We need a small fixed-wing surveillance aircraft that one ranger, surveyor or search team member can throw by hand and get live ground video from. We sell through specialist dealers, about 200 a year, so it has to survive customers we never train. It must also look good on a dealer's counter, so include a display stand. They'll fly it from -10 to +40 °C in dry weather. It has to come down on grass or soil in a clearing the size of a tennis court, with trees around it.

Flying weight is 2.8 kg at most, including up to 0.5 kg of payload fitted as one unit. Users should be able to change that unit in the field with one key. Keep the span under 1.85 m so the thrower can manage it. It should come apart without tools into our 1.2 m case. It needs 1.5 hours in the air; our flight people reckon on 80 W average draw. Dealers already stock chargers for 14.4 V packs with XT60 plugs, so use those. It must take a 6 g pull-out with full payload. The camera should look at least 40 degrees to each side of straight down and 50 degrees ahead. The motor must not be able to start while someone is carrying the aircraft, and anyone nearby should see that it's safe.

I'd like parts and labour under 3,000 euros each, with tooling spread over the first two years. We're set up like most light-aircraft firms: laminating, woodwork, welding, machining, sheet forming and paint in house. Outside we have people for castings, mouldings, rubber, extrusions, printing, textiles and circuit boards.

## Design

**1. What sizes the aircraft**

At 2.8 kg and 6 g the wings lift 2.8 × 9.81 × 6 = 165 N. I take 83 N per wing, acting 350 mm out, which is 29 N m at each root. The other hard cases are the throw, the landing and a 30 K change from the temperature at which the controls were set.

**2. A wing slow enough to throw**

A one-piece wing that fits the 1.2 m case would have about 0.18 m² outside the body at this chord. With a lift coefficient of 1.1 it needs about 15 m/s to fly, which is too fast for a throw. I choose 1.65 m span in two panels, with about 0.26 m². That flies at about 12.5 m/s, and 16 N of thrust has to make up what the arm lacks.

Each panel slides on a 10 mm carbon rod. The rod sees 29,000 / 98 = 296 MPa, where a solid 6061 rod would yield at about 276 MPa. A 4 mm pin 90 mm behind sets the incidence, and a snap catch holds the panel. Two 10 × 0.5 mm carbon caps, about 18 mm apart, carry the bending outboard at 29,000 / (18 × 5) = 320 MPa or less.

**3. Getting down between trees**

A glide of 1:10 over 10 m trees uses 100 m, so wheels or a skid landing lose. A parachute costs mass and needs repacking by an untrained user. I tilt the whole stabilizer 60 degrees trailing edge up, so that the aircraft stalls and sinks onto its belly.

A foam pad up to 30 mm deep has to take the blow. The camera looks out of a hollow in it. Ahead of and behind that hollow the pad is 26 to 28 mm deep, and the window bulges 11 mm, which leaves about 15 mm for crushing. An 11-inch propeller reaches 140 mm below the thrust line and the pad only about 88 mm, so a rigid one would strike. The blades fold.

**4. Steering without wiring the wings**

Ailerons would add two servos and two electrical joints. Rudder and 3.8 degrees of dihedral do the turning instead. Only the pitot line crosses a wing root, and it plugs together as the wing goes on. The price is weak roll control.

**5. Shells that 200 a year can pay for**

Laminated shells are stiffer, but each costs hours of hand work. Injection tools for metre-long halves cannot be recovered at this volume. I form polycarbonate: 1.2 mm for the fuselage, 1.05 mm toward its keel, and 0.4 mm for wing and stabilizer skins. The stiffness that this gives up comes back from a plywood frame between the wings and moulded foam cores under the skins.

**6. Five driven axes**

- *Propeller:* at 9,000 rpm and an assumed power coefficient of 0.045, the propeller takes about 0.34 N m. The motor gives 0.3 continuous and 0.45 peak, so full power is for launch and climb. A 7 g blade pulls 0.007 × 942² × 0.065 = 400 N on its M3 hinge bolt, which bends at about 270 MPa. The bolt is class 12.9.
- *Stabilizer:* in the stall at 16 m/s it needs 157 Pa × 0.028 m² × 1.2 × 0.04 m = 0.2 N m. The servo gives 0.3 rated and 0.9 peak through equal 9 mm cranks. At the ends of travel its peak pushes 152 N; the 6 × 4 mm carbon pushrod buckles at about π² × 120,000 × 51 / 480² = 260 N. The pivot is a 3 mm steel pin in bronze bushes.
- *Rudder:* air load is below 0.01 N m. The servo's rated torque arrives as about 0.1 N m through a 7 mm horn and a 6 mm tiller.
- *Camera roll and pitch:* each motor gives 0.02 N m rated. On a roll axis through the camera, the 19 g pitch motor, 19 mm out, would alone ask 0.021 N m at 6 g. The axis therefore lies 10 mm to the left, near the balance point.

**7. Trim that stays put in the cold**

A polycarbonate boom changes by 68e-6 × 480 × 30 = 1 mm between servo and pivot. On a 9 mm crank that is 6 degrees of stabilizer. Both servos therefore sit on a tray that floats fore and aft, tied to the tail block by a carbon tube. I expect under 1 degree to remain.

**8. Energy, leads and safe carrying**

Four cells would hold 72 Wh and last 0.9 hours at 80 W. Eight 21700 cells, four in series and two in parallel, hold 144 Wh. The pack slides 16 mm under the front hatch to set the balance.

A bare pack that goes in at 20 °C would end a flight at -10 °C near -4 °C. In its 2 mm foam jacket it ends near 1 °C, and on a +40 °C day it ends about 6 K above the air. For this I assume 600 J/K for the pack, 1.5 W of its own heat, and a loss of 0.32 W/K bare and 0.20 W/K in the jacket.

Heavy leads run along the right wall and servo leads along the left. The compass sits in the boom, about 137 mm from the nearest servo. Two hose lines join the pitot tube and static port to the airspeed sensor. A 40 A fuse serves the motor; the electronics have their own 5 A fuse, so a motor fault leaves the controls alive.

A brass pin with a red streamer sits in a jack on top. While it is in, the motor controller has no supply. With it out, a touch on the throttle could start the motor in the hand. The autopilot therefore gives no throttle until it has sensed the throw, as 1.5 g forward for 0.2 s together with 6 m/s of airspeed, and the push has then been over for 0.2 s. A throw to 8 m/s over 1.5 m gives 8² / (2 × 1.5) = 21.3 m/s², or 2.2 g, for 0.38 s. It passes 6 m/s after 6 / 21.3 = 0.28 s, still in the hand, hence the wait. In that wait the aircraft flies 1.6 m on and sinks about 0.1 m. After touchdown it ignores any jerk until the pin has been back in. Slots on the left flank let cooling air through, which dry-weather use permits.

**9. How each family is made**

- *Formed polycarbonate:* shells and skins part at their seams and are trimmed on a router. Hollow tools hold the outside true.
- *Laser-cut plywood:* 3 mm frame, 2 mm deck. Tabs and slots locate it, with 0.2 to 0.4 mm play.
- *Sintered nylon:* hatches, fin, rudder, root ribs, tail block and brackets need no tools. Bearing and pin holes are drilled to size, and the fin has holes to let powder out.
- *Steamed bead foam:* polystyrene cores with 1.5 degrees of draft, and a polypropylene pad.
- *Turned and milled metal:* hub, motor mount, pivot parts and pins.
- *Laser-cut and bent:* the acrylic stand and the aluminium gimbal arm.
- *Circuit boards:* power board and autopilot, from outside.
- *Bought:* motor, blades, servos, gimbal motors, camera, battery and its jacket, straps, radio, sensors, carbon stock and fasteners.

**10. Assembly and service**

1. Bond the seam laps into the left fuselage half, then fit motor, hatch frames, plywood frame with servos, tail, fin and pushrods while it is open.
2. Close the right half, then bond in the floor.
3. Fit the power board and the battery, in its jacket, through the hatches.
4. Screw on the belly module, then fit hub and blades.
5. Build each wing and the stabilizer round their cores, and fit them.

In the field the wings slide off when a finger frees each catch under the rear hatch. A thumb screw releases the stabilizer. Four M3 screws and a 2 mm key release the belly module, which carries camera, gimbal and pad.

**11. Check against the brief**

- Volume, 200 a year: suits these processes; the steam moulds for the foam are the tools to cost first.
- Flying weight: 2.2 kg budgeted. Even with all 0.5 kg of payload on top it is 2.7 kg. The 0.1 kg left is less than a budget can miss by, so this isn't shown until it is weighed; any excess must come off frame or shells.
- Payload 0.5 kg, one key: the screws need one key, and three leads unplug by hand. The mass includes the module's plate and pad. The battery's 8 mm each way makes up for only 0.6 × 8 = 4.8 kg mm, so a heavy unit must carry its mass near the balance point; to be tested.
- Span: 1.65 m, met. Case: longest pieces 1.07 m and 0.80 m, apart without tools, met.
- 1.5 hours: 120 of 144 Wh at 80 W, met at that draw with a warm, new pack. One worn to 80% holds 115 Wh and misses, so packs must be replaced before they drop below 120 Wh. A pack at -10 °C gives less, about 70 to 80% where the flight needs 120 / 144 = 83%, so a cold pack misses the target. The jacket only slows the cooling, so the pack must go in warm, at about 20 °C, and a label on the jacket must say so, which isn't in the model yet. The cold flight and the draw with full payload are to be tested.
- 14.4 V and XT60: met.
- 6 g: rod and caps are strong enough by calculation, at 296 and 320 MPa against at least 800 MPa for pultruded carbon in compression; sleeves, root ribs, bonds and the upper cap's buckling are to be load-tested.
- Hand launch: not shown at full weight. After the wait, 4.5 × 2.8 / 16 = 0.8 s pass before it reaches 12.5 m/s, and a level throw sinks about 2 m. An upward throw or more thrust must be worked out, then tested by untrained users.
- Landing in the clearing: not shown. Falling flat, the wings alone hold it to √(2 × 27.5 / (1.225 × 0.26 × 1.2)) = 12 m/s. Even half of that, stopped in 15 mm, means 6² / (2 × 0.015) = 1,200 m/s², or about 120 g. Path, sink speed and a deeper pad must be worked out before it is tested. Grass or soil only, as the airframe is not proved on hard ground.
- Camera view: 45 degrees of roll each way and 62 degrees ahead, met for the middle of the picture. In level flight it does not see the horizon. The 2.4 GHz radio sends live video; its range is still to be worked out.
- -10 to +40 °C: trim to be tested. Dry weather: suits the open cooling slots.
- Safe carrying: met while the pin is in, which the streamer shows, and the supply switch works. If that fails closed, only the autopilot holds the motor, so the power board needs a second switch. With the pin out, before the throw and after landing, only the autopilot's setting keeps the motor from starting in the hand. That is not proved, and has to be tested before sale.
- Stand: included. On a 150 mm base about 2 N at a wing tip would tip it, perhaps onto a child. The base is therefore 450 mm wide, with its feet 205 mm out, and stand and aircraft weigh 3.3 kg. That takes 3.3 × 9.81 × 205 / (825 - 205) = 10.7 N, about 1 kg hung on the tip. The tail is the weaker end: the whole balances about 396 mm behind the nose and the rear feet stand at 508 mm, so 3.3 × 9.81 × (508 - 396) / (1098 - 508) = 6.1 N there tips it backward. A hook-and-loop strap round fuselage and base holds the aircraft in its cradle. It is stuck under the base, so that it stays with the stand. A child who hangs on a wing pulls harder than that, so this hazard stays open: the base needs holes to screw it to the counter, and a card must tell the dealer to keep it out of children's reach. Neither is drawn yet. Base and strap are to be tested by pulling at a wing tip and at the tail before the stand goes to a dealer.
- Cost: not costed, so the 3,000 euros stay open until parts, labour and tools over 400 aircraft are added up. Formed shells, tool-free nylon parts and plain wings serve it.

design.py (build123d, millimetres) builds the pieces and their assembly, and ends with product, the parts list, where each made piece names the folder of its shop programs. Its other words: bodies: what moves as one, the first standing still; joins: how the copies of a body hold; joints: a tree, each at 0 in the pose drawn; stops: copies that meet at the end of a range; loops: pins that close a linkage; cables: drawn only; order: each copy with the way it comes from, and how far; show: about six seconds of the product at work; yearly: how many are made in a year; spec: the ratings, loads, sizes and flows of such a product; drives: what moves each axis; tools: tool points with their payload; balances: it walks, flies, swims or balances. Part 1 of 3:

FILE: design.py
"""Hand-launched fixed-wing surveillance UAV with deep-stall landing, on its display stand.

Aircraft axes: X along the span to the left wing, Y aft from the spinner's tip, Z up from the thrust line.
"""

import math
from bisect import bisect
from functools import cache

from build123d import *


LIFT = 188  # thrust line above the table
BOND = 0.2  # glue line to the inside of a shell
PLY, THIN_PLY, TAB_PLAY = 3, 2, 0.2

POD = [  # station, half width, crest, keel, fullness above, fullness below
    (41, 21, 21, 21, 2, 2), (50, 25.3, 25.3, 25.3, 2, 2), (62, 29.7, 29.7, 29.7, 2, 2), (90, 37, 36, 38, 2.1, 2.2),
    (140, 45.5, 43, 48, 2.2, 2.4), (200, 52, 48.5, 56, 2.3, 2.6), (270, 57, 52.5, 63, 2.3, 2.9), (350, 59, 54, 69, 2.3, 3.2),
    (430, 58, 53, 72, 2.3, 3.3), (520, 54, 48, 71, 2.3, 3), (600, 46.5, 41, 64, 2.2, 2.6), (680, 36.5, 32.5, 51, 2.1, 2.3),
    (760, 26.5, 24, 36, 2.1, 2.1), (840, 19, 17.8, 24, 2.3, 2), (920, 14.5, 14.2, 17, 2.5, 2), (1021, 11.5, 10.5, 12, 2.5, 2)]
NOSE_Y, TAIL_Y = POD[0][0], POD[-1][0]
POD_WALL, KEEL_WALL, POD_DRAFT, SEAM, DEBURR = 1.2, 1.05, 0.035, 0.08, 0.35
INSIDE, KEEL_INSIDE = POD_WALL + BOND, KEEL_WALL + BOND
LAP_HALF, LAP_THICK = 7, 0.75
NOSE_LAP, CREST_LAP, KEEL_LAP = (53, 135, 1), (573, 892, 1), (620, 985, -1)  # from, to, under the crest (1) or over the keel (-1)
AIR_SLOT, AIR_SLOTS = 10, [(67, 7.5, 26), (67, -7.5, 26), (618, -2.5, 36), (618, -17.5, 36)]  # cooling air in and out on the left: y, z, length
FRONT_HATCH = [(139, 70), (143.5, 36, 8), (215, 27, 380), (292, 41.5, 12), (298, 70)]  # side view: y, z, corner radius
REAR_HATCH = [(337, 70), (345, 47, 10), (445, 4, 215), (564, 35, 10), (571, 70)]
HATCH_GAP, HATCH_WALL, HATCH_LIP, HATCH_LAP, FRAME_WALL = 0.25, 1.1, 4, 5, 1.4
FRONT_MAGNETS, REAR_MAGNETS = [(163, 38), (284, 46)], [(356, 47), (553, 38.5)]  # y, z of the faces that meet
MAGNET_D, MAGNET_H, MAGNET_BOSS = 6, 3, 8.6
FRONT_GRIP, REAR_GRIP, GRIP_D, DISH_R, DISH_DEEP = (215, 50), (393, 59), 18, 12, 8.5  # a fingertip lifts each hatch by its left edge
JACK_AT, BEACON_AT, PORT_AT, VENT_AT = (323, -12), (783, 9), (658, -60), (636, -38)  # station, degrees from the crest
JACK_D, BEACON_STEM, PORT_D, VENT_D = 7, 3, 4, 2
KEY_HOLE_AT, KEY_HOLE_D = (990, -149), 4  # drains the boom and lets a key reach the tiller's screw
PORT_FLANGE_D, PORT_FLANGE, PORT_SEAT, NIPPLE_D, NIPPLE_L, PORT_BORE = 6, 0.8, 2, 2.4, 7, 1.2

INCIDENCE, BELLY_DROP = 2.5, 34.5
BELLY = Pos(0, 0, -BELLY_DROP) * Rot(-INCIDENCE, 0, 0)
BELLY_PLATE = 2
PAD_TOP = -PLY - BELLY_PLATE
PAD = [(104, 9, 2), (114, 17, 8), (132, 24.5, 16), (160, 31, 24), (200, 37, 29), (260, 43.5, 30), (340, 48, 28),
       (420, 48, 27), (500, 43, 27), (550, 35, 23), (585, 24, 12), (604, 11, 2)]  # station, half width, depth
PAD_FULLNESS = 2.8
BELLY_SCREWS = [(0, 168), (-28, 358), (28, 358), (0, 572)]
SCREW_WELL, T_NUT_D = 8, 4.2

# Inner frame
NOSE_FORMER_Y, FRONT_BULKHEAD_Y, REAR_BULKHEAD_Y, BOOM_FORMER_Y = 176, 338, 524, 700  # front faces
FOOT_TABS = {NOSE_FORMER_Y: 23, FRONT_BULKHEAD_Y: 39, REAR_BULKHEAD_Y: 29}  # station: tabs' distance from the middle
FOOT_TAB, RIM_WIDE, RIM_START = 7, 5, 124
BAY_START, BAY_HALF, BAY_LOW, BAY_TOP = FRONT_BULKHEAD_Y + PLY, 40, -20, 15
END_TAB_Z, END_TAB = -1, 14
RAIL_LOW, RAIL_TOP, RAIL_END = -33, -16, 564
DECK_Z, DECK_TABS, DECK_TAB = -11, (358, 405, 500), 20
PAYLOAD_WAY = (-33.5, 452)

# Wings. Rows: distance from the root, leading edge, trailing edge, thickness inside the skins
WING = [(0, 0, 192, 19.2), (150, 1, 192, 19), (300, 5, 192, 18.2), (450, 15, 191, 16.6), (570, 31, 190, 14.4), (660, 51, 189, 12),
        (715, 72, 187, 9.6), (745, 92, 184, 7), (760, 110, 180, 3.6), (766, 124, 176, 0.6)]
CAMBER, DIHEDRAL, SKIN = 0.24, 3.8, 0.4
ROOT_AT = (61, 326, -2)
JOINER_Y, JOINER_Z, JOINER_D, JOINER_HALF = 378, 2.2, 10, 125
SLEEVE_D, SLEEVE_HALF, WING_SLEEVE_D, WING_SLEEVE_L, WING_SLEEVE_END = 12, 58.7, 11, 65, 124.5
WING_PIN_Y, WING_PIN_Z, WING_PIN_D, WING_PIN_L, WING_PIN_TIP = 468, -4.8, 4, 43, 30  # it finds its hole before catch and nipple do
NOSE_D, NOSE_L = 2, 3  # the tapered ends of pin and nipple
CATCH_Y, CATCH_Z, CATCH_TIP, CATCH_THICK, CATCH_HIGH, CATCH_BARB, CATCH_PLAY, CATCH_WINDOW = 426, 1.5, 33, 2.2, 6, 1.4, 0.4, 10
HOSE_Y, HOSE_Z, HOSE_D, HOSE_GROOVE, HOSE_GROOVE_Z = 410, 1, 3, 5, 4.5
COUPLING_D, COUPLING_L, PLUG_D, PLUG_L, PLUG_TIP, PLUG_BORE, PLUG_STUB = 6, 18, 3.5, 22, 50, 1.5, 5  # the pitot line parts at the wing root
ROOT_SPIGOT, ROOT_BOX, ROOT_BOX_FRONT, ROOT_BOX_BACK, ROOT_LAP = 6, 71, 44, 61, 115
SPAR_Y, SPAR_SWEEP, SPAR_WIDE, SPAR_END = 50, 3.5, 5, 720
CAP_WIDE, SPAR_CAP = 10, 0.5  # the spar's caps pass over and under the joiner, bonded flat onto the root rib
CORE_END, CORE_BACK, CORE_DRAFT = 742, (166, 153), 1.5  # its rear edge at root and tip
FLUTE_WIDE, FLUTE_ROOF = 14, 4  # pockets in its underside
FLUTES = [(-33, 16, 560), (-14, 125, 650), (14, 125, 700), (33, 184, 700), (52, 16, 156), (52, 184, 650), (71, 16, 410)]  # behind the spar, from, to
PITOT_X, PITOT_Y, PITOT_D, PITOT_WALL, PITOT_GRIP, PITOT_DROP, PITOT_REACH, PITOT_BEND = 170, 98, 3, 0.5, 4, 19, 46, 9  # under the left wing
PITOT_HOLDER = (12, 14)

# Fin and rudder. Fin rows: height, leading edge, trailing edge, thickness
FIN = [(8, 871, 1021, 12), (45, 875, 1016, 11.8), (85, 880, 1010, 11.2), (125, 888, 1004, 10.3), (160, 898, 999, 9.2),
       (190, 912, 994, 7.8), (208, 926, 989, 6.3), (219, 941, 983, 4.2), (224, 957, 975, 1.2)]
FIN_WALL, TRAILING_EDGE = 0.8, 0.9
FIN_NECK, NECK_FROM, NECK_TO, NOTCH_R = 5, 895, 992, 6
HINGE = Pos(0, 985, 45) * Rot(5.5, 0, 0)
RUDDER = [(0, 3.1, 31), (80, 2.8, 27), (135, 2.6, 23.5), (161, 2.3, 19.5)]  # along the hinge, nose radius, chord
RUDDER_GAP, RUDDER_THROW = 0.5, 25
POST_D, POST_FLAT, POST_GRIP, POST_SHOULDER, TILLER_DROP, TILLER_THICK, TILLER_ARM, TILLER_WIDE = 2.5, 0.5, 18, 0.3, 43.5, 4, 6, 4.8
POST_BUSH_D, POST_BUSH_L, POST_BOSS = 3.5, 4, 5.4
POST_BUSH_Z = TILLER_THICK + 0.2 - TILLER_DROP
TOP_PIN_D, TOP_PIN_L, POST_RELIEF = 1.5, 16, 4

# Stabilizer. Rows as for the wing
STAB_HALF = [(50, 0, 73, 6.9), (110, 1, 67, 6.3), (165, 4, 61, 5.4), (200, 11, 56, 4.3), (217, 19, 52, 2.7), (225, 30, 49, 0.6)]
STAB = [(-x, *row) for x, *row in STAB_HALF[::-1]] + [(0, 0, 76, 7)] + STAB_HALF
PIVOT_Y, PIVOT_Z, PIVOT_D, BUSH_D, BUSH_L, BUSH_PLAY = 1032, 3, 3, 4, 4, 0.03
TONGUE_THICK, TONGUE_L, TONGUE_LOW, TONGUE_TOP, TONGUE_EYE = 12, 31, -1.8, 3.3, 3.5  # about the pivot
HANG, DEEP_STALL = 38, 60  # trailing edge down without power, and up for landing
STAB_SEAT, STAB_PAD, STAB_WINDOW = (4, 6), 4.3, (18, 22, 22)  # leading edge from the pivot; pad height; width, length, middle
STAB_SCREW_Y, STAB_ROD_Y, STAB_PEG_Y, STAB_ROD_D, STAB_ROD_L, STAB_RIB_HALF = 18, 24, 29, 3, 290, 13
STAB_CORE_END, STAB_CORE_BACK = 190, (56, 39)
ROCKER_HALF, ROCKER_GAP, ROCKER_FORK, ROCKER_HUB, ROCKER_WEB, ROCKER_LONG, CRANK, CRANK_EYE = 9, 6.2, 8, 4, 5, 38, 9, 2.8
MILLED_CORNER = 2.6
CRANK_ANGLE = (HANG - DEEP_STALL) / 2  # the crank points down in the middle of the travel
THUMB_D, THUMB_HEAD, THUMB_SHANK, WAVE_WASHER = 5, 15, 14, 0.5

# Servos and links. Servo sizes: length, width, height, output from the end, screw spacing
STAB_SERVO, RUDDER_SERVO = (35.5, 15, 29, 8, 42.5), (23, 12, 26, 6, 28)
STAB_SERVO_AT, RUDDER_SERVO_AT, RUDDER_HORN, LINK_Z = (-9.75, 552.5), (-5.5, 535), 7, -4  # both stand upright across the pod, under the rear hatch
HORN_TOP, HORN_THICK, LUG_DROP, LUG_THICK = 5.3, 2.5, 6, 2
BALL_R, BALL_COLLAR, BALL_FLAT, LINK_NECK, LINK_THREAD, LINK_ADJUST, ROD_STUD, ROD_COLLAR = 2.4, 3.2, 1.8, 13, 8.5, 3, 10, 1.5
STAB_ROD, RUDDER_ROD, STRUT_TUBE = (6, 4), (4, 2.5), (4, 2.5)  # diameter, bore
TRAY_FRONT, TRAY_BACK, TRAY_SIDES, TRAY_DEEP, TRAY_EAR, LEAD_GAP = 530, 572, (-28.5, 25), 10, 3, 4
SERVO_Z = LINK_Z - BALL_COLLAR - HORN_TOP
TRAY_Z = SERVO_Z - LUG_DROP - LUG_THICK
STRUT_FRONT, STRUT_BACK, STRUT_L, STRUT_GRIP = (8.5, 561, LINK_Z), (5.9, 998, 4.2), 436, 18

# Motor and folding propeller, 11 x 7 inch. Hub pieces point forward along their own Z
SPINNER_L, SPINNER_WALL, SPINNER_MOUTH, SPINNER_PLAY, BOLT_WAY = 40, 1.3, 9, 0.15, 7
SPINNER = [(19.8, 0), (18.9, 8), (17, 16), (14.3, 24), (10.9, 32), (6, 40)]  # radius, distance from the base
YOKE_TURN, BLADE_HINGE_R, BLADE_HINGE_Z, BLADE_ROOT, BLADE_PIN_D, BLADE_PIN_L, BLADE_OPEN = 145, 13, 8, 8, 3, 20, 74
BLADE = [  # aft of the hinge when folded: distance, outward, sideways, chord, thickness, pitch angle
    (11, 11.8, 0, 9.5, 4.6, 0), (16, 15.6, -0.5, 14, 4, 18), (24, 20, -1.6, 22, 3.2, 29), (39, 25, -3, 28, 2.7, 27), (60, 29.5, -3.3, 27, 2.3, 21),
    (81, 33, -3.4, 22, 1.9, 16), (100, 35.6, -5, 14.5, 1.4, 13.5), (113, 37.2, -7.8, 7.5, 1, 12), (121, 38, -10, 2.5, 0.6, 11.5)]
YOKE_DISC_R, YOKE_DISC, YOKE_R, YOKE_NOSE_R, YOKE_L, YOKE_WIDE, YOKE_SLOT_R, YOKE_SHOULDER = 17.6, 5.1, 16.8, 15, 16, 14, 7.2, 13.5
SPINNER_SCREW_Z, SPINNER_SCREW_DEPTH = 2.6, 7
COLLET_D, COLLET_CONE_D, COLLET_CONE_L, COLLET_L, COLLET_GRIP, COLLET_SLIT, SHAFT_D = 8, 10.2, 11, 28, 12, 0.8, 5
MOUNT_Y, MOUNT_PLATE, MOUNT_L, MOUNT_BORE, MOTOR_D = 43, 3, 7, 37, 35
MOTOR_HOLES = [(12.5, 0), (-12.5, 0), (0, 9.5), (0, -9.5)]  # the 19 x 25 cross of 35 mm outrunners, M3
VENT_CIRCLE, MOUNT_VENT, MOUNT_CENTRE = 14.5, 6, 10
GUARD_Y, GUARD_HALF, TUNNEL_HALF, TUNNEL_HIGH, GUARD_ROOF = (61, 85), 11, 6.4, 5, 1.2

# Camera gimbal, in the belly plane
GIMBAL_Y, GIMBAL_Z, ROLL_X = 478, 11, 10  # the roll axis lies where camera and pitch motor balance
DOME_R, DOME_DEEP, DOME_WALL, DOME_FLANGE, DOME_OPENING = 58, 11, 1, 36, 32.5
GIMBAL_MOTOR_D, STATOR_L, ROTOR_L, GIMBAL_SCREWS, GIMBAL_BORE = 23, 5, 6, 6, 5
ARM_THICK, ARM_WIDE, ARM_SIDE, ARM_BACK, ARM_TAIL, ARM_BEND = 2.5, 18, 24.5, 22, 15, 2.5
ROLL_STOP_D, ROLL_STOP_Z = 4, 17  # the arm meets it at 50 degrees each way
CAMERA_SIDE, CAMERA_BACK, CAMERA_BODY, LENS_D, LENS_FRONT, CAMERA_SCREW_Y = 19, 11, 17, 14, 15, 6
MOUNT_SCREWS = [(ROLL_X + side * 10, GIMBAL_Y + 49) for side in (-1, 1)]
GIMBAL_DRIVER_Y = 420
WELL_DEEP, WELL_HALF, WELL_AHEAD, WELL_BEHIND = 33, 52, 100, 39  # the camera sees 50 degrees to each side and 62 ahead

# Battery and avionics
CELL_PITCH, PACK_HIGH, PACK_Y, PACK_TRAVEL = 21.7, 75, 250, 16  # balances at 26% of the mean chord with the pack in the middle of its travel
PACK_HALF, PACK_LONG, PACK_SEAT, PACK_STOP, STRAP_WIDE = CELL_PITCH, 4 * CELL_PITCH, 1, 8, 20
PACK_LEAD_BOW = 8  # the pack's leads loop forward, so that it reaches both stops
PACK_JACKET = 2  # foam against the cold
CONTROLLER_Y, RADIO_Y, RECEIVER_Y, RECEIVER_Z, AIRSPEED_AT = 134, 486, 505, 25, (22, 513)
SOCKET_AT, SOCKET_HOLDER, COMPASS_AT = (-30, 196, 0), (26, 6), (-14, -16)
SHORT_SPACER, LONG_SPACER, BOARD_THICK, BOARD_INSET, BOARD_CORNER = 8, 25, 1.6, 4, 3
POWER_BOARD, AUTOPILOT = (370, 72, 54), (432, 60, 64)  # station of the middle, width, length
FRONT_INSET = {POWER_BOARD: 24, AUTOPILOT: BOARD_INSET}  # every screw lies under the hatch's opening
BOARD_Z = {POWER_BOARD: DECK_Z + LONG_SPACER, AUTOPILOT: DECK_Z + SHORT_SPACER}  # the power board bridges the wing joiner
WIRE_PITCH, FUSE_AT = 7.2, (-17, 7.75)
POWER_PLUGS = {"battery": (-27, -18.5), "motor": (-10, -18.5), "arming": (5, -21.5), "throttle": (29, -21.5), "autopilot": (4.5, 21.5),
               "stabilizer": (31.5, 5.5), "rudder": (31.5, 14.7), "payload": (19.5, 21.5)}  # from the board's middle
AUTOPILOT_PLUGS = {"power": (4.5, -26.5), "receiver": (-3, 26.5), "radio": (-16, 26.5), "payload": (12, 17), "airspeed": (24, 12), "beacon": (-24, 12)}

# Arming pin, ring and streamer
ARMING_D, ARMING_SHANK, ARMING_HEAD_D, ARMING_HEAD, ARMING_EYE, ARMING_HOLE, JACK_FLANGE = 3.5, 14, 5, 8, 5.5, 2, 1.5
JACK_TIP = [(1.6, 0), (3.1, 1.4), (2.5, 3.6), (2.5, 4), (ARMING_D, 5)]  # 3.5 mm jack plug, IEC 60603-11: diameter, distance from the tip
RING_R, RING_WIRE, EYELET_AT, EYELET_D, STREAMER_THICK = 13, 1.3, 207, 5.2, 0.8
STREAMER = [((-24, 338, 64), (-14, 320, 70)), ((-46, 332, 48), (-37, 314, 52)), ((-63, 331, 31), (-53, 312, 35)),
            ((-76, 329, 14), (-63, 312, 19)), ((-93, 321, -2), (-73, 311, 4))]  # its rear and front edge

# Display stand
STAND_FRONT, STAND_REAR, STAND_HALF, STAND_THICK, STAND_BEND, STAND_HORNS = 279, 540, 75, 5, 5, (-45, -62)
STAND_SLOT, STAND_SLOT_END, FOOT_HIGH = 4, 74, 3
STAND_BASE, STAND_EDGE = 225, 20  # half the base's width, which takes 10 N at a wing tip; the uprights taper from this height
STAND_STRAP_Y, STAND_STRAP = 300, 16  # ahead of the wings and the streamer
FEET = [(x, y) for x in (20 - STAND_BASE, STAND_BASE - 20) for y in (312, 508)]


def turned(radius, angle):
    return Vector(radius, 0).rotate(Axis.Z, angle)


def steps(start, end, count):
    return [start + (end - start) * k / count for k in range(count + 1)]


def blend(rows, at):
    """The values of a table between its rows, on a smooth curve."""
    k = min(max(bisect([row[0] for row in rows], at) - 1, 0), len(rows) - 2)

    def rate(j, i):
        p, q, r = rows[min(max(j, 1), len(rows) - 2) - 1:][:3]
        before, after = (q[i] - p[i]) / (q[0] - p[0]), (r[i] - q[i]) / (r[0] - q[0])
        return before + (after - before) * (2 * rows[j][0] - p[0] - q[0]) / (r[0] - p[0])

    a, b = rows[k], rows[k + 1]
    h = b[0] - a[0]
    t = (at - a[0]) / h
    return [(1 - t) ** 2 * ((1 + 2 * t) * a[i] + t * h * rate(k, i)) + t * t * ((3 - 2 * t) * b[i] + (t - 1) * h * rate(k + 1, i))
            for i in range(1, len(a))]


def curve(points):
    return Edge.make_spline(points, parameters=list(range(len(points))))


def closed(*runs):
    """A wire through runs of points: a spline along each run, a straight line from one run to the next."""
    edges = []
    for run, following in zip(runs, runs[1:] + runs[:1]):
        if len(run) > 1:
            edges.append(curve(run))
        if (run[-1] - following[0]).length > 1e-6:
            edges.append(Edge.make_line(run[-1], following[0]))
    return Wire(edges)


def outline(corners, grow=0.0):
    """A face through corners (x, y) or (x, y, radius)."""
    face = Face(Wire.make_polygon([corner[:2] for corner in corners]))
    for x, y, *radius in corners:
        if radius:
            face = face.fillet_2d(radius[0], [min(face.vertices(), key=lambda v: math.hypot(v.X - x, v.Y - y))])
    if grow:
        face = Face(face.outer_wire().offset_2d(grow, kind=Kind.INTERSECTION))
    return face if face.normal_at().Z > 0 else -face


def across(side_view, half=70):
    """A side view (y, z), drawn out across the aircraft."""
    return Solid.extrude(Plane.YZ.offset(-half) * side_view, (2 * half, 0, 0))


def block(x0, x1, y0, y1, z0, z1):
    return Solid.make_box(x1 - x0, y1 - y0, z1 - z0, Plane((x0, y0, z0)))


def rod(diameter, start, end):
    way = Vector(end) - Vector(start)
    return Solid.make_cylinder(diameter / 2, way.length, Plane(start, z_dir=way))


STANDING, HANGING = (Align.CENTER, Align.CENTER, Align.MIN), (Align.CENTER, Align.CENTER, Align.MAX)


# ---------------------------------------------------------------- Outer form

def pod_point(y, turn, inset=0.0):
    """A point of the fuselage at station y; turn runs from the crest over the left flank to the keel at 180."""
    row, ahead, behind = (blend(POD, y + step) for step in (0, -1, 1))
    wide, crest, keel = (row[i] - inset * math.hypot(1, (behind[i] - ahead[i]) / 2) for i in range(3))
    s, c = math.sin(math.radians(turn)), math.cos(math.radians(turn))
    high, full = (crest, row[3]) if c > 0 else (keel, row[4])
    reach = (abs(s) ** full + abs(c) ** full) ** (-1 / full)
    x = wide * reach * s
    return Vector(x, y, (high - POD_DRAFT * (full - 2) * abs(x)) * reach * c)


def pod_half(y, crest_inset=0.0, keel_inset=0.0):
    """The left half of a section, from seam to seam."""
    points = [pod_point(y, turn, crest_inset if turn < 120 else keel_inset) for turn in steps(0, 180, 20)]
    return [Vector(max(p.X, SEAM), y, p.Z) for p in points]


def pod_stations(front, back):
    return [front + (back - front) * share ** 1.4 for share in steps(0, 1, 46)]


@cache
def pod_body(inset, front, back):
    stations = steps(front, back, max(round((back - front) / 18), 3))
    return Solid.make_loft([closed([pod_point(y, turn, inset) for turn in steps(-180, 180, 40)]) for y in stations])


def on_pod(y, turn, out=0.0):
    """A place on the skin, with Z pointing outward."""
    round_about, along = pod_point(y, turn + 1) - pod_point(y, turn - 1), pod_point(y + 1, turn) - pod_point(y - 1, turn)
    normal = round_about.cross(along).normalized()
    return Location(Plane(pod_point(y, turn) + normal * out, x_dir=round_about, z_dir=normal))


def belly_z(y):
    return -BELLY_DROP - y * math.tan(math.radians(INCIDENCE))


@cache
def belly_outline(inset=0.0):
    """Where the belly plane meets the fuselage, in that plane."""
    cut = (BELLY.inverse() * pod_body(inset, 70, 650)) & Face.make_rect(200, 1400)
    face = cut.faces()[0]
    return face if face.normal_at().Z > 0 else -face


def thickness_at(share):
    """Half thickness of a four-digit airfoil of thickness 1."""
    return 5 * (0.2969 * share ** 0.5 - 0.126 * share - 0.3516 * share ** 2 + 0.2843 * share ** 3 - 0.1036 * share ** 4)


def shares(first=0.0, last=1.0, count=18):
    """Stations that lie closer toward both ends."""
    return [first + (last - first) * (1 + math.sin(angle) / math.sin(1.3)) / 2 for angle in steps(-1.3, 1.3, count)]


def chord_shares(first=0.0, last=1.0, count=18):
    return [root ** 2 for root in steps(first ** 0.5, last ** 0.5, count)]


def foil_point(rows, x, share, side, out=0.0):
    """A point on the inside of a wing's or the stabilizer's upper (1) or lower (-1) skin, moved outward by out."""
    lead, trail, thick = blend(rows, x)
    camber = CAMBER if rows is WING else 0

    def inside(u):
        bow = camber * (1 - ((u - 0.4) / (0.4 if u < 0.4 else 0.6)) ** 2)
        return Vector(x, lead + SKIN + u * (trail - lead - 2 * SKIN), side * (SEAM + thick * (thickness_at(u) + side * bow)))

    way = (inside(min(share + 1e-6, 1)) - inside(max(share - 1e-6, 0))).normalized()
    normal = Vector(0, -1, 0) if share == 0 else Vector(0, -side * way.Z, side * way.Y)
    return inside(share) + normal * out


def foil_run(rows, x, side, out=0.0, first=0.0, last=1.0):
    return [foil_point(rows, x, share, side, out) for share in chord_shares(first, last)]


def foil_share(rows, x, y):
    lead, trail, _ = blend(rows, x)
    return (y - lead - SKIN) / (trail - lead - 2 * SKIN)


def foil_stations(rows):
    tip = rows[-1][0]
    if rows[0][0] < 0:
        return shares(-tip, tip, 40)
    return [tip * math.sin(angle) / math.sin(1.45) for angle in steps(0, 1.45, 44)]


def skin_body(rows, side):
    return Solid.make_loft([closed(foil_run(rows, x, side, SKIN), foil_run(rows, x, side)[::-1]) for x in foil_stations(rows)])


def foil_body(rows, start, end, out, first=0.0, last=1.0):
    """A short length of the whole section."""
    return Solid.make_loft([closed(foil_run(rows, x, 1, out, first, last), foil_run(rows, x, -1, out, first, last)[::-1])
                            for x in steps(start, end, 2)])


def wing_place(side):
    """The left (1) or right (-1) wing's root leading edge, with its incidence and dihedral."""
    x, y, z = ROOT_AT
    return Pos(side * x, y, z) * Rot(-INCIDENCE, 0, 0) * Rot(0, -side * DIHEDRAL, 0)


def spar_y(x):
    return SPAR_Y + x * math.tan(math.radians(SPAR_SWEEP))


def spar_line(side, sunk):
    """The spar's upper or lower edge (along the spar, height), sunk under the skin."""
    points = []
    for x in steps(ROOT_SPIGOT + 0.4, SPAR_END, 14):
        high = min(abs(foil_point(WING, x, foil_share(WING, x, spar_y(x) + edge * CAP_WIDE / 2), side).Z) for edge in (-1, 1))
        points.append(Vector(x / math.cos(math.radians(SPAR_SWEEP)), side * (high - sunk)))
    return points


def fin_run(z, side, inset=0.0, first=0.0, last=1.0):
    lead, trail, thick = blend(FIN, z)
    return [Vector(side * (thick * thickness_at(u) + u * TRAILING_EDGE / 2 - inset), lead + u * (trail - lead), z) for u in chord_shares(first, last, 14)]


def pad_run(y):
    """A section of the landing pad, from just above its flat top."""
    wide, deep = blend(PAD, y)
    points = []
    for angle in steps(0, math.pi, 18):
        s, c = math.sin(angle), math.cos(angle)
        reach = (abs(s) ** PAD_FULLNESS + abs(c) ** PAD_FULLNESS) ** (-1 / PAD_FULLNESS)
        points.append(Vector((wide - 0.06 * deep * reach * s) * reach * c, y, 0.5 - (deep + 0.5) * reach * s))
    return points


# ---------------------------------------------------------------- Fuselage

def fin_notch():
    """Ends of the notch's centre line (y, z), above the boom's crest."""
    return [(y, pod_point(y, 0).Z + 2.6) for y in (NECK_FROM + 4, NECK_TO - 4)]


def flank_holes(side):
    """Round openings (y, z, diameter) at the wing root."""
    holes = [(JOINER_Y, JOINER_Z, SLEEVE_D + 0.3), (CATCH_Y, CATCH_Z, CATCH_WINDOW), (WING_PIN_Y, WING_PIN_Z, WING_PIN_D + 1)]
    return holes + [(HOSE_Y, HOSE_Z, COUPLING_D + 0.2)] * (side > 0)


def left_openings():
    """Side views of the two finger notches and of the cooling slots."""
    with BuildSketch() as notches:
        with Locations(*[tuple(pod_point(*at))[1:] for at in (FRONT_GRIP, REAR_GRIP)]):
            Circle(GRIP_D / 2)
    with BuildSketch() as slots:
        for y, z, length in AIR_SLOTS:
            with Locations((y, z)):
                SlotOverall(length, AIR_SLOT)
    return notches.faces(), slots.faces()


def skin_holes(side):
    """Holes (place, diameter) square to the skin."""
    holes = [(BEACON_AT, BEACON_STEM + 0.2)] if side > 0 else [(JACK_AT, JACK_D + 0.4), (PORT_AT, PORT_D + 0.2), (VENT_AT, VENT_D), (KEY_HOLE_AT, KEY_HOLE_D)]
    return [(on_pod(*at), diameter) for at, diameter in holes]


def fuselage_half(side):
    shell = Solid.make_loft([closed(pod_half(y), pod_half(y, POD_WALL, KEEL_WALL)[::-1]) for y in pod_stations(NOSE_Y, TAIL_Y)])
    openings = [face for faces in left_openings() for face in faces] * (side > 0)
    with BuildPart() as half:
        add(shell if side > 0 else shell.mirror(Plane.YZ))
        for hatch in (FRONT_HATCH, REAR_HATCH):
            add(across(outline(hatch, HATCH_GAP)), mode=Mode.SUBTRACT)
        inside = half.faces().sort_by(SortBy.AREA)[-2]
        chamfer([edge for edge in inside.edges() if abs(edge.center().X) > 2 * SEAM and NOSE_Y + 1 < edge.center().Y < TAIL_Y - 1], DEBURR)
        add(BELLY * block(-70, 70, 60, 680, -40, SEAM), mode=Mode.SUBTRACT)
        for y, z, diameter in flank_holes(side):
            add(rod(diameter, (side * BAY_HALF, y, z), (side * 70, y, z)), mode=Mode.SUBTRACT)
        for opening in openings:
            add(across(opening), mode=Mode.SUBTRACT)
        with BuildSketch(Plane.YZ):
            SlotArc(Edge.make_line(*fin_notch()), 2 * NOTCH_R)
        extrude(amount=FIN_NECK / 2 + 0.2, both=True, mode=Mode.SUBTRACT)
        for place, diameter in skin_holes(side):
            with Locations(place):
                Cylinder(diameter / 2, 8, mode=Mode.SUBTRACT)
    return half.part


def make_fuselage_left():
    return fuselage_half(1)


def make_fuselage_right():
    return fuselage_half(-1)


def lap_body(lap, sunk=0.0):
    front, back, side = lap
    return pod_body((INSIDE if side > 0 else KEEL_INSIDE) + sunk, front - 8, back + 8)


def seam_lap(lap):
    """A strip that is glued half into the left shell; the right one closes over it."""
    front, back, side = lap
    with BuildPart() as strip:
        add(block(-LAP_HALF, LAP_HALF, front, back, *sorted((0, side * 80))))
        add(lap_body(lap), mode=Mode.INTERSECT)
        add(lap_body(lap, LAP_THICK), mode=Mode.SUBTRACT)
    return strip.part


def make_nose_lap():
    return seam_lap(NOSE_LAP)


def make_crest_lap():
    strip = seam_lap(CREST_LAP)
    with BuildPart() as lap:
        add(strip)
        with Locations(on_pod(*BEACON_AT)):
            Cylinder(BEACON_STEM / 2 + 0.5, 8, mode=Mode.SUBTRACT)
    return lap.part


def make_keel_lap():
    return seam_lap(KEEL_LAP)


def hatch_body(corners, inset):
    return pod_body(inset, corners[0][0] - 35, corners[-1][0] + 20)


def hatch_cover(corners, magnets):
    with BuildPart() as cover:
        add(hatch_body(corners, 0))
        add(across(outline(corners, -HATCH_GAP)), mode=Mode.INTERSECT)
        bosses = [rod(MAGNET_BOSS, (0, y, z), (0, y, z + 15)) for y, z in magnets]
        add(hatch_body(corners, HATCH_WALL).cut(*bosses), mode=Mode.SUBTRACT)
        with Locations(*[(0, y, z) for y, z in magnets]):
            Cylinder(MAGNET_D / 2 + 0.05, MAGNET_H, align=STANDING, mode=Mode.SUBTRACT)
    return cover.part


def make_front_hatch():
    return hatch_cover(FRONT_HATCH, FRONT_MAGNETS)


def make_rear_hatch():
    return hatch_cover(REAR_HATCH, REAR_MAGNETS)


def hatch_frame(corners, magnets, grip, band=(), solid=()):
    """The lip under a hatch's seam, which also laps the two halves together."""
    (front_y, front_z), (rear_y, rear_z) = magnets
    brackets = [block(-6, 6, corners[1][0] - 2, front_y + 6, front_z - 4.2, 70), block(-6, 6, rear_y - 6, corners[-2][0] + 4, rear_z - 4.2, 70), *solid]
    dish = on_pod(*grip, DISH_R - DISH_DEEP) * Rot(0, -90, 0)
    brackets.append(dish * Solid.make_sphere(DISH_R + FRAME_WALL))
    with BuildPart() as frame:
        add(across(outline(corners, HATCH_LAP)))
        add(across(outline(corners, -HATCH_LIP)), mode=Mode.SUBTRACT)
        add([*band, *brackets])
        add(hatch_body(corners, INSIDE), mode=Mode.INTERSECT)
        add(hatch_body(corners, INSIDE + FRAME_WALL).cut(*brackets), mode=Mode.SUBTRACT)
        with Locations(*[(0, y, z) for y, z in magnets]):
            Cylinder(MAGNET_BOSS / 2 + 0.4, 20, align=STANDING, mode=Mode.SUBTRACT)
            Cylinder(MAGNET_D / 2 + 0.05, MAGNET_H, align=HANGING, mode=Mode.SUBTRACT)
        with Locations(dish):
            Sphere(DISH_R, mode=Mode.SUBTRACT)
    return frame.part


def make_front_hatch_frame():
    return hatch_frame(FRONT_HATCH, FRONT_MAGNETS, FRONT_GRIP)


def make_rear_hatch_frame():
    jack, y = on_pod(*JACK_AT), JACK_AT[0]
    shelf = block(-60, 60, RECEIVER_Y - 9, RECEIVER_Y + 9, RECEIVER_Z - 4, RECEIVER_Z - 2) + block(-13, 13, RECEIVER_Y - 7, RECEIVER_Y + 7, RECEIVER_Z - 3, RECEIVER_Z)
    ring = hatch_frame(REAR_HATCH, REAR_MAGNETS, REAR_GRIP, [block(-22, 10, y - 10, y + 20, 30, 70)], [jack * rod(JACK_D + 4, (0, 0, -8), (0, 0, 2)), shelf.solid()])
    with BuildPart() as frame:
        add(ring)
        with Locations(jack):
            Cylinder(JACK_D / 2 + 0.1, 24, mode=Mode.SUBTRACT)
    return frame.part


def make_magnet():
    return pin(MAGNET_D, MAGNET_H, 0.15)


# ---------------------------------------------------------------- Inner frame

def former_face(y, inset=INSIDE):
    """The room inside the shell over a former's thickness."""
    points = [min((pod_point(at, turn, inset) for at in (y, y + PLY)), key=lambda p: math.hypot(p.X, p.Z)) for turn in steps(-180, 180, 40)]
    return -Face(closed([Vector(p.X, p.Z) for p in points]))


def former_blank(y, top, inset=INSIDE):
    """A former that stands in the floor on two tabs, and steps over the floor's rim."""
    face, foot = former_face(y, inset), belly_z(y)
    with BuildSketch() as blank:
        add(face)
        with Locations((0, (foot + top) / 2)):
            Rectangle(140, top - foot, mode=Mode.INTERSECT)
        with Locations(*[(side * FOOT_TABS[y], foot) for side in (-1, 1)]):
            Rectangle(FOOT_TAB, 2 * PLY - 0.6)
        with Locations(*[(side * (FOOT_TABS[y] + FOOT_TAB / 2 + 15), foot) for side in (-1, 1)]):
            Rectangle(30, 2 * PLY + TAB_PLAY, mode=Mode.SUBTRACT)
    return blank.sketch


def end_slots():
    return [(side * (BAY_HALF + PLY / 2), END_TAB_Z) for side in (-1, 1)]


def make_nose_former():
    blank = former_blank(NOSE_FORMER_Y, 20, INSIDE - 0.05)  # a closer fit, as the nose tapers away from its edge
    with BuildPart() as former:
        with BuildSketch():
            add(blank)
            with Locations((0, -13)):
                RectangleRounded(72, 48, 16, mode=Mode.SUBTRACT)
        extrude(amount=PLY)
    return former.part


def make_front_bulkhead():
    blank = former_blank(FRONT_BULKHEAD_Y, BAY_TOP)
    with BuildPart() as bulkhead:
        with BuildSketch():
            add(blank)
            with Locations((0, 1)):
                SlotOverall(60, 14, mode=Mode.SUBTRACT)
            with Locations((0, -29)):
                SlotOverall(76, 24, mode=Mode.SUBTRACT)
            with Locations(*end_slots()):
                Rectangle(PLY + TAB_PLAY, END_TAB + TAB_PLAY, mode=Mode.SUBTRACT)
        extrude(amount=PLY)
    return bulkhead.part


def make_rear_bulkhead():
    blank = former_blank(REAR_BULKHEAD_Y, BAY_TOP)
    with BuildPart() as bulkhead:
        with BuildSketch():
            add(blank)
            with Locations((0, -50)):
                RectangleRounded(49, 48, 10, mode=Mode.SUBTRACT)
            with Locations(*end_slots()):
                Rectangle(PLY + TAB_PLAY, END_TAB + TAB_PLAY, mode=Mode.SUBTRACT)
            with Locations(*[(x, (RAIL_LOW + RAIL_TOP) / 2) for x, _ in end_slots()]):
                Rectangle(PLY + TAB_PLAY, RAIL_TOP - RAIL_LOW + TAB_PLAY, mode=Mode.SUBTRACT)
            with Locations((-31, 1), (31, 1)):
                SlotOverall(18, 10, rotation=90, mode=Mode.SUBTRACT)
        extrude(amount=PLY)
    return bulkhead.part


def make_boom_former():
    face = former_face(BOOM_FORMER_Y)
    crest, keel = (round(pod_point(BOOM_FORMER_Y + PLY, turn, INSIDE + LAP_THICK).Z, 1) for turn in (14, 166))
    with BuildPart() as former:
        with BuildSketch():
            add(face)
            with Locations((0, (crest + keel) / 2)):  # flats clear the seam laps
                Rectangle(140, crest - keel, mode=Mode.INTERSECT)
            with Locations((-20, -2)):  # open to the right, where strut and pushrods are laid in
                SlotOverall(62, 18, mode=Mode.SUBTRACT)
            with Locations((-3, -27), (-2, 17)):
                SlotOverall(24, 11, mode=Mode.SUBTRACT)
        extrude(amount=PLY)
    return former.part


def make_side_plate():
    middle, length = (BAY_START + REAR_BULKHEAD_Y) / 2, REAR_BULKHEAD_Y - BAY_START
    with BuildPart() as plate:
        with BuildSketch():
            with Locations((middle, (BAY_LOW + BAY_TOP) / 2)):
                Rectangle(length, BAY_TOP - BAY_LOW)
            with Locations((middle, END_TAB_Z)):
                Rectangle(length + 2 * PLY, END_TAB)
            add(outline([(REAR_BULKHEAD_Y - 45, RAIL_TOP), (REAR_BULKHEAD_Y - 12, RAIL_LOW), (RAIL_END, RAIL_LOW, 3), (RAIL_END, RAIL_TOP, 2)]))
            with Locations((RAIL_END, TRAY_Z - TRAY_EAR / 2)):  # the servo tray slides in here
                Rectangle(2 * (RAIL_END - REAR_BULKHEAD_Y - PLY), TRAY_EAR + TAB_PLAY, mode=Mode.SUBTRACT)
            with Locations(*[(y, DECK_Z - THIN_PLY / 2) for y in DECK_TABS]):
                Rectangle(DECK_TAB + TAB_PLAY, THIN_PLY + TAB_PLAY, mode=Mode.SUBTRACT)
            for y, z, diameter in [(JOINER_Y, JOINER_Z, SLEEVE_D + 0.2), (WING_PIN_Y, WING_PIN_Z, WING_PIN_D + 0.25), (HOSE_Y, HOSE_Z, COUPLING_D + 0.2)]:
                with Locations((y, z)):
                    Circle(diameter / 2, mode=Mode.SUBTRACT)
            with Locations((CATCH_Y - CATCH_BARB / 2 - 0.1, CATCH_Z)):
                Rectangle(CATCH_THICK + CATCH_BARB + 0.4, CATCH_HIGH + 0.6, mode=Mode.SUBTRACT)
            with Locations((499, 2)):
                SlotOverall(34, 13, mode=Mode.SUBTRACT)
        extrude(amount=PLY)
    return plate.part


def board_holes(board):
    y, wide, long = board
    return [(side * (wide / 2 - BOARD_INSET), at) for at in (y - long / 2 + FRONT_INSET[board], y + long / 2 - BOARD_INSET) for side in (-1, 1)]


BOARD_HOLES = board_holes(POWER_BOARD) + board_holes(AUTOPILOT)


def make_deck():
    with BuildPart() as deck:
        with BuildSketch():
            with Locations((0, (BAY_START + REAR_BULKHEAD_Y) / 2)):
                Rectangle(2 * BAY_HALF, REAR_BULKHEAD_Y - BAY_START - TAB_PLAY)
            with Locations(*[(0, y) for y in DECK_TABS]):
                Rectangle(2 * (BAY_HALF + PLY), DECK_TAB)
            with Locations(*BOARD_HOLES):
                Circle(1.4, mode=Mode.SUBTRACT)
            with Locations((0, POWER_BOARD[0]), (0, AUTOPILOT[0])):
                RectangleRounded(40, 42, 8, mode=Mode.SUBTRACT)
            with Locations(PAYLOAD_WAY):
                SlotOverall(18, 6, rotation=90, mode=Mode.SUBTRACT)
            with Locations((0, RADIO_Y)):
                RectangleRounded(36, 20, 6, mode=Mode.SUBTRACT)
        extrude(amount=THIN_PLY)
    return deck.part


def make_floor():
    face = belly_outline()
    with BuildPart() as floor:
        with BuildSketch():
            add(face)
            with Locations((0, GIMBAL_Y - 21)):
                RectangleRounded(2 * DOME_OPENING + 3, 2 * DOME_OPENING + 50, 20, mode=Mode.SUBTRACT)
            with Locations((ROLL_X - 1, GIMBAL_Y + 40)):
                RectangleRounded(30, 32, 4, mode=Mode.SUBTRACT)
            with Locations((0, 368)):
                RectangleRounded(38, 46, 12, mode=Mode.SUBTRACT)
            with Locations((0, 323), (0, 551)):
                SlotOverall(38, 20, mode=Mode.SUBTRACT)
            with Locations(*[(side * (PACK_HALF + PACK_JACKET + 1.5), PACK_Y) for side in (-1, 1)]):
                SlotOverall(STRAP_WIDE + 4, 3, rotation=90, mode=Mode.SUBTRACT)
            with Locations(*BELLY_SCREWS):
                Circle(T_NUT_D / 2 + 0.05, mode=Mode.SUBTRACT)
            for y, x in FOOT_TABS.items():
                middle = (BELLY.inverse() * Pos(0, y + PLY / 2, belly_z(y) - PLY / 2)).position.Y
                with Locations((-x, middle), (x, middle)):
                    Rectangle(FOOT_TAB + TAB_PLAY, PLY + 2 * TAB_PLAY, mode=Mode.SUBTRACT)
        extrude(amount=PLY)
    return floor.part


def make_floor_rim():
    """Centres the floor in the belly opening and holds a fillet of glue against the shell; its two bars stop the battery."""
    face = belly_outline(KEEL_WALL + BOND / 2)
    edge = face.outer_wire()
    room = Face(Wire([Edge.make_spline([edge @ u + (edge % u).cross(Vector(0, 0, -RIM_WIDE)) for u in steps(0, 1, 150)[:-1]], periodic=True)]))
    with BuildPart() as rim:
        with BuildSketch():
            with Locations((0, RIM_START + 300)):
                Rectangle(140, 600)
            add(room, mode=Mode.SUBTRACT)
            with Locations(*[(0, PACK_Y + side * (PACK_LONG + PACK_TRAVEL + PACK_STOP) / 2) for side in (-1, 1)]):
                Rectangle(140, PACK_STOP)
            add(face, mode=Mode.INTERSECT)
        extrude(amount=PLY)
    return rim.part


def tube(diameter, bore, length):
    with BuildPart() as piece:
        Cylinder(diameter / 2, length)
        Hole(bore / 2)
    return piece.part


def make_centre_sleeve():
    return tube(SLEEVE_D, JOINER_D + 0.1, 2 * SLEEVE_HALF)


def make_wing_sleeve():
    return tube(WING_SLEEVE_D, JOINER_D + 0.1, WING_SLEEVE_L)


def make_wing_joiner():
    return pin(JOINER_D, 2 * JOINER_HALF, 0.6)


# ---------------------------------------------------------------- Wings

def make_left_wing_upper_skin():
    with BuildPart() as skin:
        add(skin_body(WING, 1))
    return skin.part


def make_left_wing_lower_skin():
    with BuildPart() as skin:
        add(skin_body(WING, -1))
        with Locations((PITOT_X, PITOT_Y)):
            Cylinder(PITOT_D / 2 + 0.2, 20, mode=Mode.SUBTRACT)
    return skin.part


def make_right_wing_upper_skin():
    with BuildPart() as skin:
        add(skin_body(WING, 1))
        mirror(about=Plane.YZ, mode=Mode.REPLACE)
    return skin.part


def make_right_wing_lower_skin():
    with BuildPart() as skin:
        add(skin_body(WING, -1))
        mirror(about=Plane.YZ, mode=Mode.REPLACE)
    return skin.part


ROOT_SOCKETS = [(WING_SLEEVE_D + 0.1, JOINER_Y, JOINER_Z, WING_SLEEVE_END + 0.1), (WING_PIN_D + 0.1, WING_PIN_Y, WING_PIN_Z, WING_PIN_TIP + WING_PIN_L)]


def root_plan(grow=0.0):
    """The root rib inside the skins, from above: a spigot, the box round the joiner, and a fork for the spar's web, between the caps."""
    foot, tip = CAP_WIDE / 2 - 0.1, SPAR_WIDE / 2 + 1.6
    return outline([(-1, 4), (ROOT_SPIGOT, 4), (ROOT_SPIGOT, ROOT_BOX_FRONT), (ROOT_BOX, ROOT_BOX_FRONT), (ROOT_BOX, spar_y(ROOT_BOX) - foot),
                    (ROOT_LAP, spar_y(ROOT_LAP) - tip), (ROOT_LAP, spar_y(ROOT_LAP) + tip), (ROOT_BOX, spar_y(ROOT_BOX) + foot), (ROOT_BOX, ROOT_BOX_BACK),
                    (ROOT_SPIGOT, ROOT_BOX_BACK), (ROOT_SPIGOT, 168), (-1, 168)], grow)


def spar_plan(start):
    """The spar's room from above."""
    return outline([(x, spar_y(x) + side * (SPAR_WIDE / 2 + 0.1)) for x, side in ((start, -1), (SPAR_END + 1, -1), (SPAR_END + 1, 1), (start, 1))])


def spar_place(side):
    return wing_place(side) * Pos(0, SPAR_Y, 0) * Rot(0, 0, 90 - side * (90 - SPAR_SWEEP)) * Rot(90, 0, 0) * Pos(0, 0, -SPAR_WIDE / 2)


def cap_groove(side, shift):
    """The bed of the upper or lower cap, shifted along the spar to clear the cap's end."""
    face = Face(closed(spar_line(side, BOND + SPAR_CAP + 0.05), spar_line(side, -1)[::-1]))
    return spar_place(1) * Pos(shift, 0, (SPAR_WIDE - CAP_WIDE) / 2 - 0.1) * Solid.extrude(face, (0, 0, CAP_WIDE + 0.2))


@cache
def make_left_root_rib():
    """Root rib with the sleeve's socket between the spar's caps, the pin's boss and the catch; only its rim shows."""
    wing = wing_place(1)
    spigot = foil_body(WING, -3, ROOT_LAP + 2, -BOND, 0.01, 0.9) & Solid.extrude(Pos(0, 0, -20) * root_plan(), (0, 0, 40))
    pockets = [block(0, 9, 12, 38, -3, 6.5), block(0, 9, 108, 132, -1, 7.5), Solid.extrude(Pos(0, 0, -20) * spar_plan(ROOT_BOX), (0, 0, 40))]
    hook = CATCH_Y + CATCH_THICK / 2
    with BuildPart() as rib:
        add(wing * foil_body(WING, -12, -0.2, SKIN))
        add(pod_body(-0.35, 300, 545), mode=Mode.SUBTRACT)
        add(wing * spigot.solid().cut(*pockets))
        add([cap_groove(side, -0.2) for side in (1, -1)], mode=Mode.SUBTRACT)
        add(rod(WING_PIN_D + 3, (ROOT_AT[0] + 2, WING_PIN_Y, WING_PIN_Z), (WING_PIN_TIP + WING_PIN_L + 3, WING_PIN_Y, WING_PIN_Z)))
        with BuildSketch(Plane.XY.offset(CATCH_Z)):  # the ramp leads the barb through the side plate; a finger frees it
            add(outline([(ROOT_AT[0], hook), (BAY_HALF - CATCH_PLAY, hook), (BAY_HALF - CATCH_PLAY, hook + CATCH_BARB), (BAY_HALF - 1.4, hook + CATCH_BARB),
                         (CATCH_TIP, hook - 0.7), (CATCH_TIP, hook - CATCH_THICK), (ROOT_AT[0], hook - CATCH_THICK)]))
        extrude(amount=CATCH_HIGH / 2, both=True)
        for diameter, y, z, end in [*ROOT_SOCKETS, (PLUG_D + 0.2, HOSE_Y, HOSE_Z, 75)]:
            add(rod(diameter, (50, y, z), (end, y, z)), mode=Mode.SUBTRACT)
        for diameter, y, z, end in ROOT_SOCKETS:
            with Locations(Pos(end, y, z) * Rot(0, 90, 0)):
                Cone(diameter / 2, 0, 0.3 * diameter, align=STANDING, mode=Mode.SUBTRACT)
    return rib.part


def make_right_root_rib():
    left = make_left_root_rib()
    with BuildPart() as rib:
        add(left)
        mirror(about=Plane.YZ, mode=Mode.REPLACE)
    return rib.part


def spar_strip(upper, lower, wide):
    with BuildPart() as strip:
        extrude(Pos(0, 0, (SPAR_WIDE - wide) / 2) * Face(closed(lower, upper[::-1])), wide, dir=(0, 0, 1))
    return strip.part


def make_spar_web():
    strip = spar_strip(spar_line(1, BOND + SPAR_CAP + 0.05), spar_line(-1, BOND + SPAR_CAP + 0.05), SPAR_WIDE)
    with BuildPart() as web:
        add(strip)
        split(bisect_by=Plane.YZ.offset(ROOT_BOX + 0.5))
    return web.part


def make_upper_spar_cap():
    return spar_strip(spar_line(1, BOND), spar_line(1, BOND + SPAR_CAP), CAP_WIDE)


def make_lower_spar_cap():
    return spar_strip(spar_line(-1, BOND + SPAR_CAP), spar_line(-1, BOND), CAP_WIDE)


def foam_core(rows, plan):
    """The room between two skins over a plan; it backs both skins and their seam at the leading edge."""
    span = plan.bounding_box()
    stations = [x for x in foil_stations(rows) if span.min.X - 30 < x < span.max.X + 12]
    parting = plan.outer_wire()
    drafted = parting.offset_2d(-15 * math.tan(math.radians(CORE_DRAFT)), kind=Kind.INTERSECTION)
    with BuildPart() as core:
        add(Solid.make_loft([Pos(0, 0, -15) * drafted, parting, Pos(0, 0, 15) * drafted], ruled=True))
        add(Solid.make_loft([closed(foil_run(rows, x, 1, -BOND, 0.002, 0.88), foil_run(rows, x, -1, -BOND, 0.002, 0.88)[::-1]) for x in stations]), mode=Mode.INTERSECT)
    return core.part


@cache
def wing_core():
    start = ROOT_SPIGOT + 2 * BOND
    with BuildSketch() as plan:
        add(outline([(start, -5), (CORE_END, -5), (CORE_END, CORE_BACK[1]), (start, CORE_BACK[0])]))
        add([root_plan(BOND), spar_plan(ROOT_BOX)], mode=Mode.SUBTRACT)
        with Locations((start, WING_PIN_Y - ROOT_AT[1])):  # clears the incidence pin's boss
            RectangleRounded(20, WING_PIN_D + 4, 1, mode=Mode.SUBTRACT)
    blank = foam_core(WING, plan.face())
    with BuildPart() as flutes:
        with BuildSketch(Plane(Pos(0, SPAR_Y, -7) * Rot(0, 0, SPAR_SWEEP))):
            for y, inner, outer in FLUTES:
                with Locations(((inner + outer) / 2, y)):
                    SlotOverall(outer - inner, FLUTE_WIDE)
        extrude(amount=20, taper=CORE_DRAFT)
        add(Pos(0, 0, -FLUTE_ROOF) * blank, mode=Mode.INTERSECT)
    with BuildPart() as core:
        add(blank)
        add(flutes.part, mode=Mode.SUBTRACT)
        add([wing_place(1).inverse() * cap_groove(side, 0.5) for side in (1, -1)], mode=Mode.SUBTRACT)
    return core.part

def make_left_wing_core():
    blank, root = wing_core(), (wing_place(1).inverse() * Pos(ROOT_AT[0], HOSE_Y, HOSE_Z)).position.Y
    with BuildPart() as core:
        add(blank)
        with BuildSketch(Plane.XY.offset(HOSE_GROOVE_Z)):  # a groove for the pitot hose
            SlotArc(Edge.make_line((ROOT_SPIGOT, root), (PITOT_X, PITOT_Y)), HOSE_GROOVE)
        extrude(amount=15, taper=-CORE_DRAFT, mode=Mode.SUBTRACT)
        with BuildSketch(Plane((PITOT_X, PITOT_Y, 0))):
            Rectangle(*[size + 2 * BOND for size in PITOT_HOLDER])
        extrude(amount=15, both=True, taper=-CORE_DRAFT, mode=Mode.SUBTRACT)
    return core.part


def make_right_wing_core():
    blank = wing_core()
    with BuildPart() as core:
        add(blank)
        mirror(about=Plane.YZ, mode=Mode.REPLACE)
    return core.part


def make_incidence_pin():
    with BuildPart() as dowel:
        with BuildSketch(Plane.XZ):
            Polygon((0, 0), (NOSE_D / 2, 0), (WING_PIN_D / 2, NOSE_L), (WING_PIN_D / 2, WING_PIN_L), (0, WING_PIN_L), align=None)
        revolve(axis=Axis.Z)
    return dowel.part


def make_pitot_nipple():  # stands out of the left root rib and plugs into the coupling as the wing goes on
    with BuildPart() as nipple:
        with BuildSketch(Plane.XZ):
            Polygon((PLUG_BORE / 2, 0), (NOSE_D / 2, 0), (PLUG_D / 2, NOSE_L), (PLUG_D / 2, PLUG_L - PLUG_STUB), (NIPPLE_D / 2, PLUG_L - PLUG_STUB),
                    (NIPPLE_D / 2, PLUG_L), (PLUG_BORE / 2, PLUG_L), align=None)
        revolve(axis=Axis.Z)
    return nipple.part


def make_pitot_coupling():  # the sensor's hose is glued into its inner end
    return tube(COUPLING_D, HOSE_D, COUPLING_L)


def make_pitot_holder():
    wide, long = PITOT_HOLDER
    with BuildPart() as holder:
        add(foil_body(WING, PITOT_X - wide / 2, PITOT_X + wide / 2, -BOND, *(foil_share(WING, PITOT_X, PITOT_Y + y) for y in (-long / 2, long / 2))))
        add(rod(PITOT_D + 0.1, (PITOT_X, PITOT_Y, -10), (PITOT_X, PITOT_Y, PITOT_GRIP)), mode=Mode.SUBTRACT)
        add(rod(PITOT_D - 1, (PITOT_X, PITOT_Y, 0), (PITOT_X, PITOT_Y, 7.5)), mode=Mode.SUBTRACT)
        add(rod(PITOT_D + 0.4, (PITOT_X - 7, PITOT_Y, 7.5), (PITOT_X + 2.5, PITOT_Y, 7.5)), mode=Mode.SUBTRACT)  # the hose is sealed in with silicone
    return holder.part


def make_pitot_tube():
    with BuildPart() as pitot:
        with BuildLine(Plane.YZ):
            FilletPolyline((0, PITOT_GRIP), (0, -PITOT_DROP), (-PITOT_REACH, -PITOT_DROP), radius=PITOT_BEND)
        with BuildSketch(Plane.XY.offset(PITOT_GRIP)):
            Circle(PITOT_D / 2)
            Circle(PITOT_D / 2 - PITOT_WALL, mode=Mode.SUBTRACT)
        sweep()
    return pitot.part


# ---------------------------------------------------------------- Fin and rudder

def make_fin():
    heights = [FIN[0][0] + (FIN[-1][0] - FIN[0][0]) * math.sin(angle) / math.sin(1.3) for angle in steps(0, 1.3, 24)]
    hollow = Solid.make_loft([closed(fin_run(z, 1, FIN_WALL, 0.03, 0.8), fin_run(z, -1, FIN_WALL, 0.03, 0.8)[::-1]) for z in steps(17.5, 208, 12)])
    front, rear = pod_point(FIN[0][1], 0), pod_point(TAIL_Y, 0)
    root = Location(Plane(front + Vector(0, 0, 0.15), x_dir=(1, 0, 0), z_dir=Vector(1, 0, 0).cross(rear - front)))
    clamp = (pod_body(INSIDE, 880, 990) - pod_body(INSIDE + FRAME_WALL, 870, 1000)) & block(-20, 20, NECK_FROM + 2, 965, 6, 20)
    height = RUDDER[-1][0]
    with BuildPart() as fin:
        add(Solid.make_loft([closed(fin_run(z, 1), fin_run(z, -1)[::-1]) for z in heights]))
        add(root * block(-9, 9, -20, 170, -20, 0), mode=Mode.SUBTRACT)
        add(root * block(-FIN_NECK / 2, FIN_NECK / 2, NECK_FROM - front.Y, NECK_TO - front.Y, -INSIDE - 1.2, 1))
        add(clamp)
        add(HINGE * rod(POST_BOSS, (0, 0, POST_BUSH_Z), (0, 0, POST_BUSH_Z + POST_BUSH_L)))
        add(hollow.cut(block(-9, 9, 860, 1020, 100, 101), HINGE * block(-9, 9, -RUDDER[0][1] - RUDDER_GAP - 1, 50, -50, 200)), mode=Mode.SUBTRACT)
        for y, top in ((915, 105), (940, 105)):  # powder runs out here
            add(rod(4, (0, y, 0), (0, y, top)), mode=Mode.SUBTRACT)
        add(HINGE * block(-9, 9, -RUDDER[0][1] - RUDDER_GAP, 50, -RUDDER_GAP, height + RUDDER_GAP), mode=Mode.SUBTRACT)
        add(HINGE * rod(POST_D + 0.2, (0, 0, -50), (0, 0, 1)), mode=Mode.SUBTRACT)
        add(HINGE * rod(POST_BUSH_D + 0.1, (0, 0, -50), (0, 0, POST_BUSH_Z + POST_BUSH_L)), mode=Mode.SUBTRACT)
        add(HINGE * rod(POST_D + 0.8, (0, 0, -POST_RELIEF), (0, 0, 1)), mode=Mode.SUBTRACT)
        add(HINGE * rod(TOP_PIN_D + 0.1, (0, 0, height), (0, 0, height + 25)), mode=Mode.SUBTRACT)
    return fin.part


def post_socket(depth):
    """The D-shaped hole for an end of the rudder post."""
    return rod(POST_D + 0.1, (0, 0, 0), (0, 0, depth)) - block(-3, 3, POST_D / 2 - POST_FLAT + 0.05, 3, -1, depth + 1)


def make_rudder():
    with BuildPart() as rudder:
        for height, nose, chord in RUDDER:
            with BuildSketch(Plane.XY.offset(height)):
                with BuildLine():
                    ThreePointArc((-nose, 0), (0, -nose), (nose, 0))
                    Polyline((nose, 0), (TRAILING_EDGE / 2, chord), (-TRAILING_EDGE / 2, chord), (-nose, 0))
                make_face()
        loft()
        add(post_socket(POST_GRIP), mode=Mode.SUBTRACT)
        with Locations((0, 0, RUDDER[-1][0])):
            Cylinder(TOP_PIN_D / 2 + 0.1, TOP_PIN_L / 2 + 0.5, align=HANGING, mode=Mode.SUBTRACT)
    return rudder.part
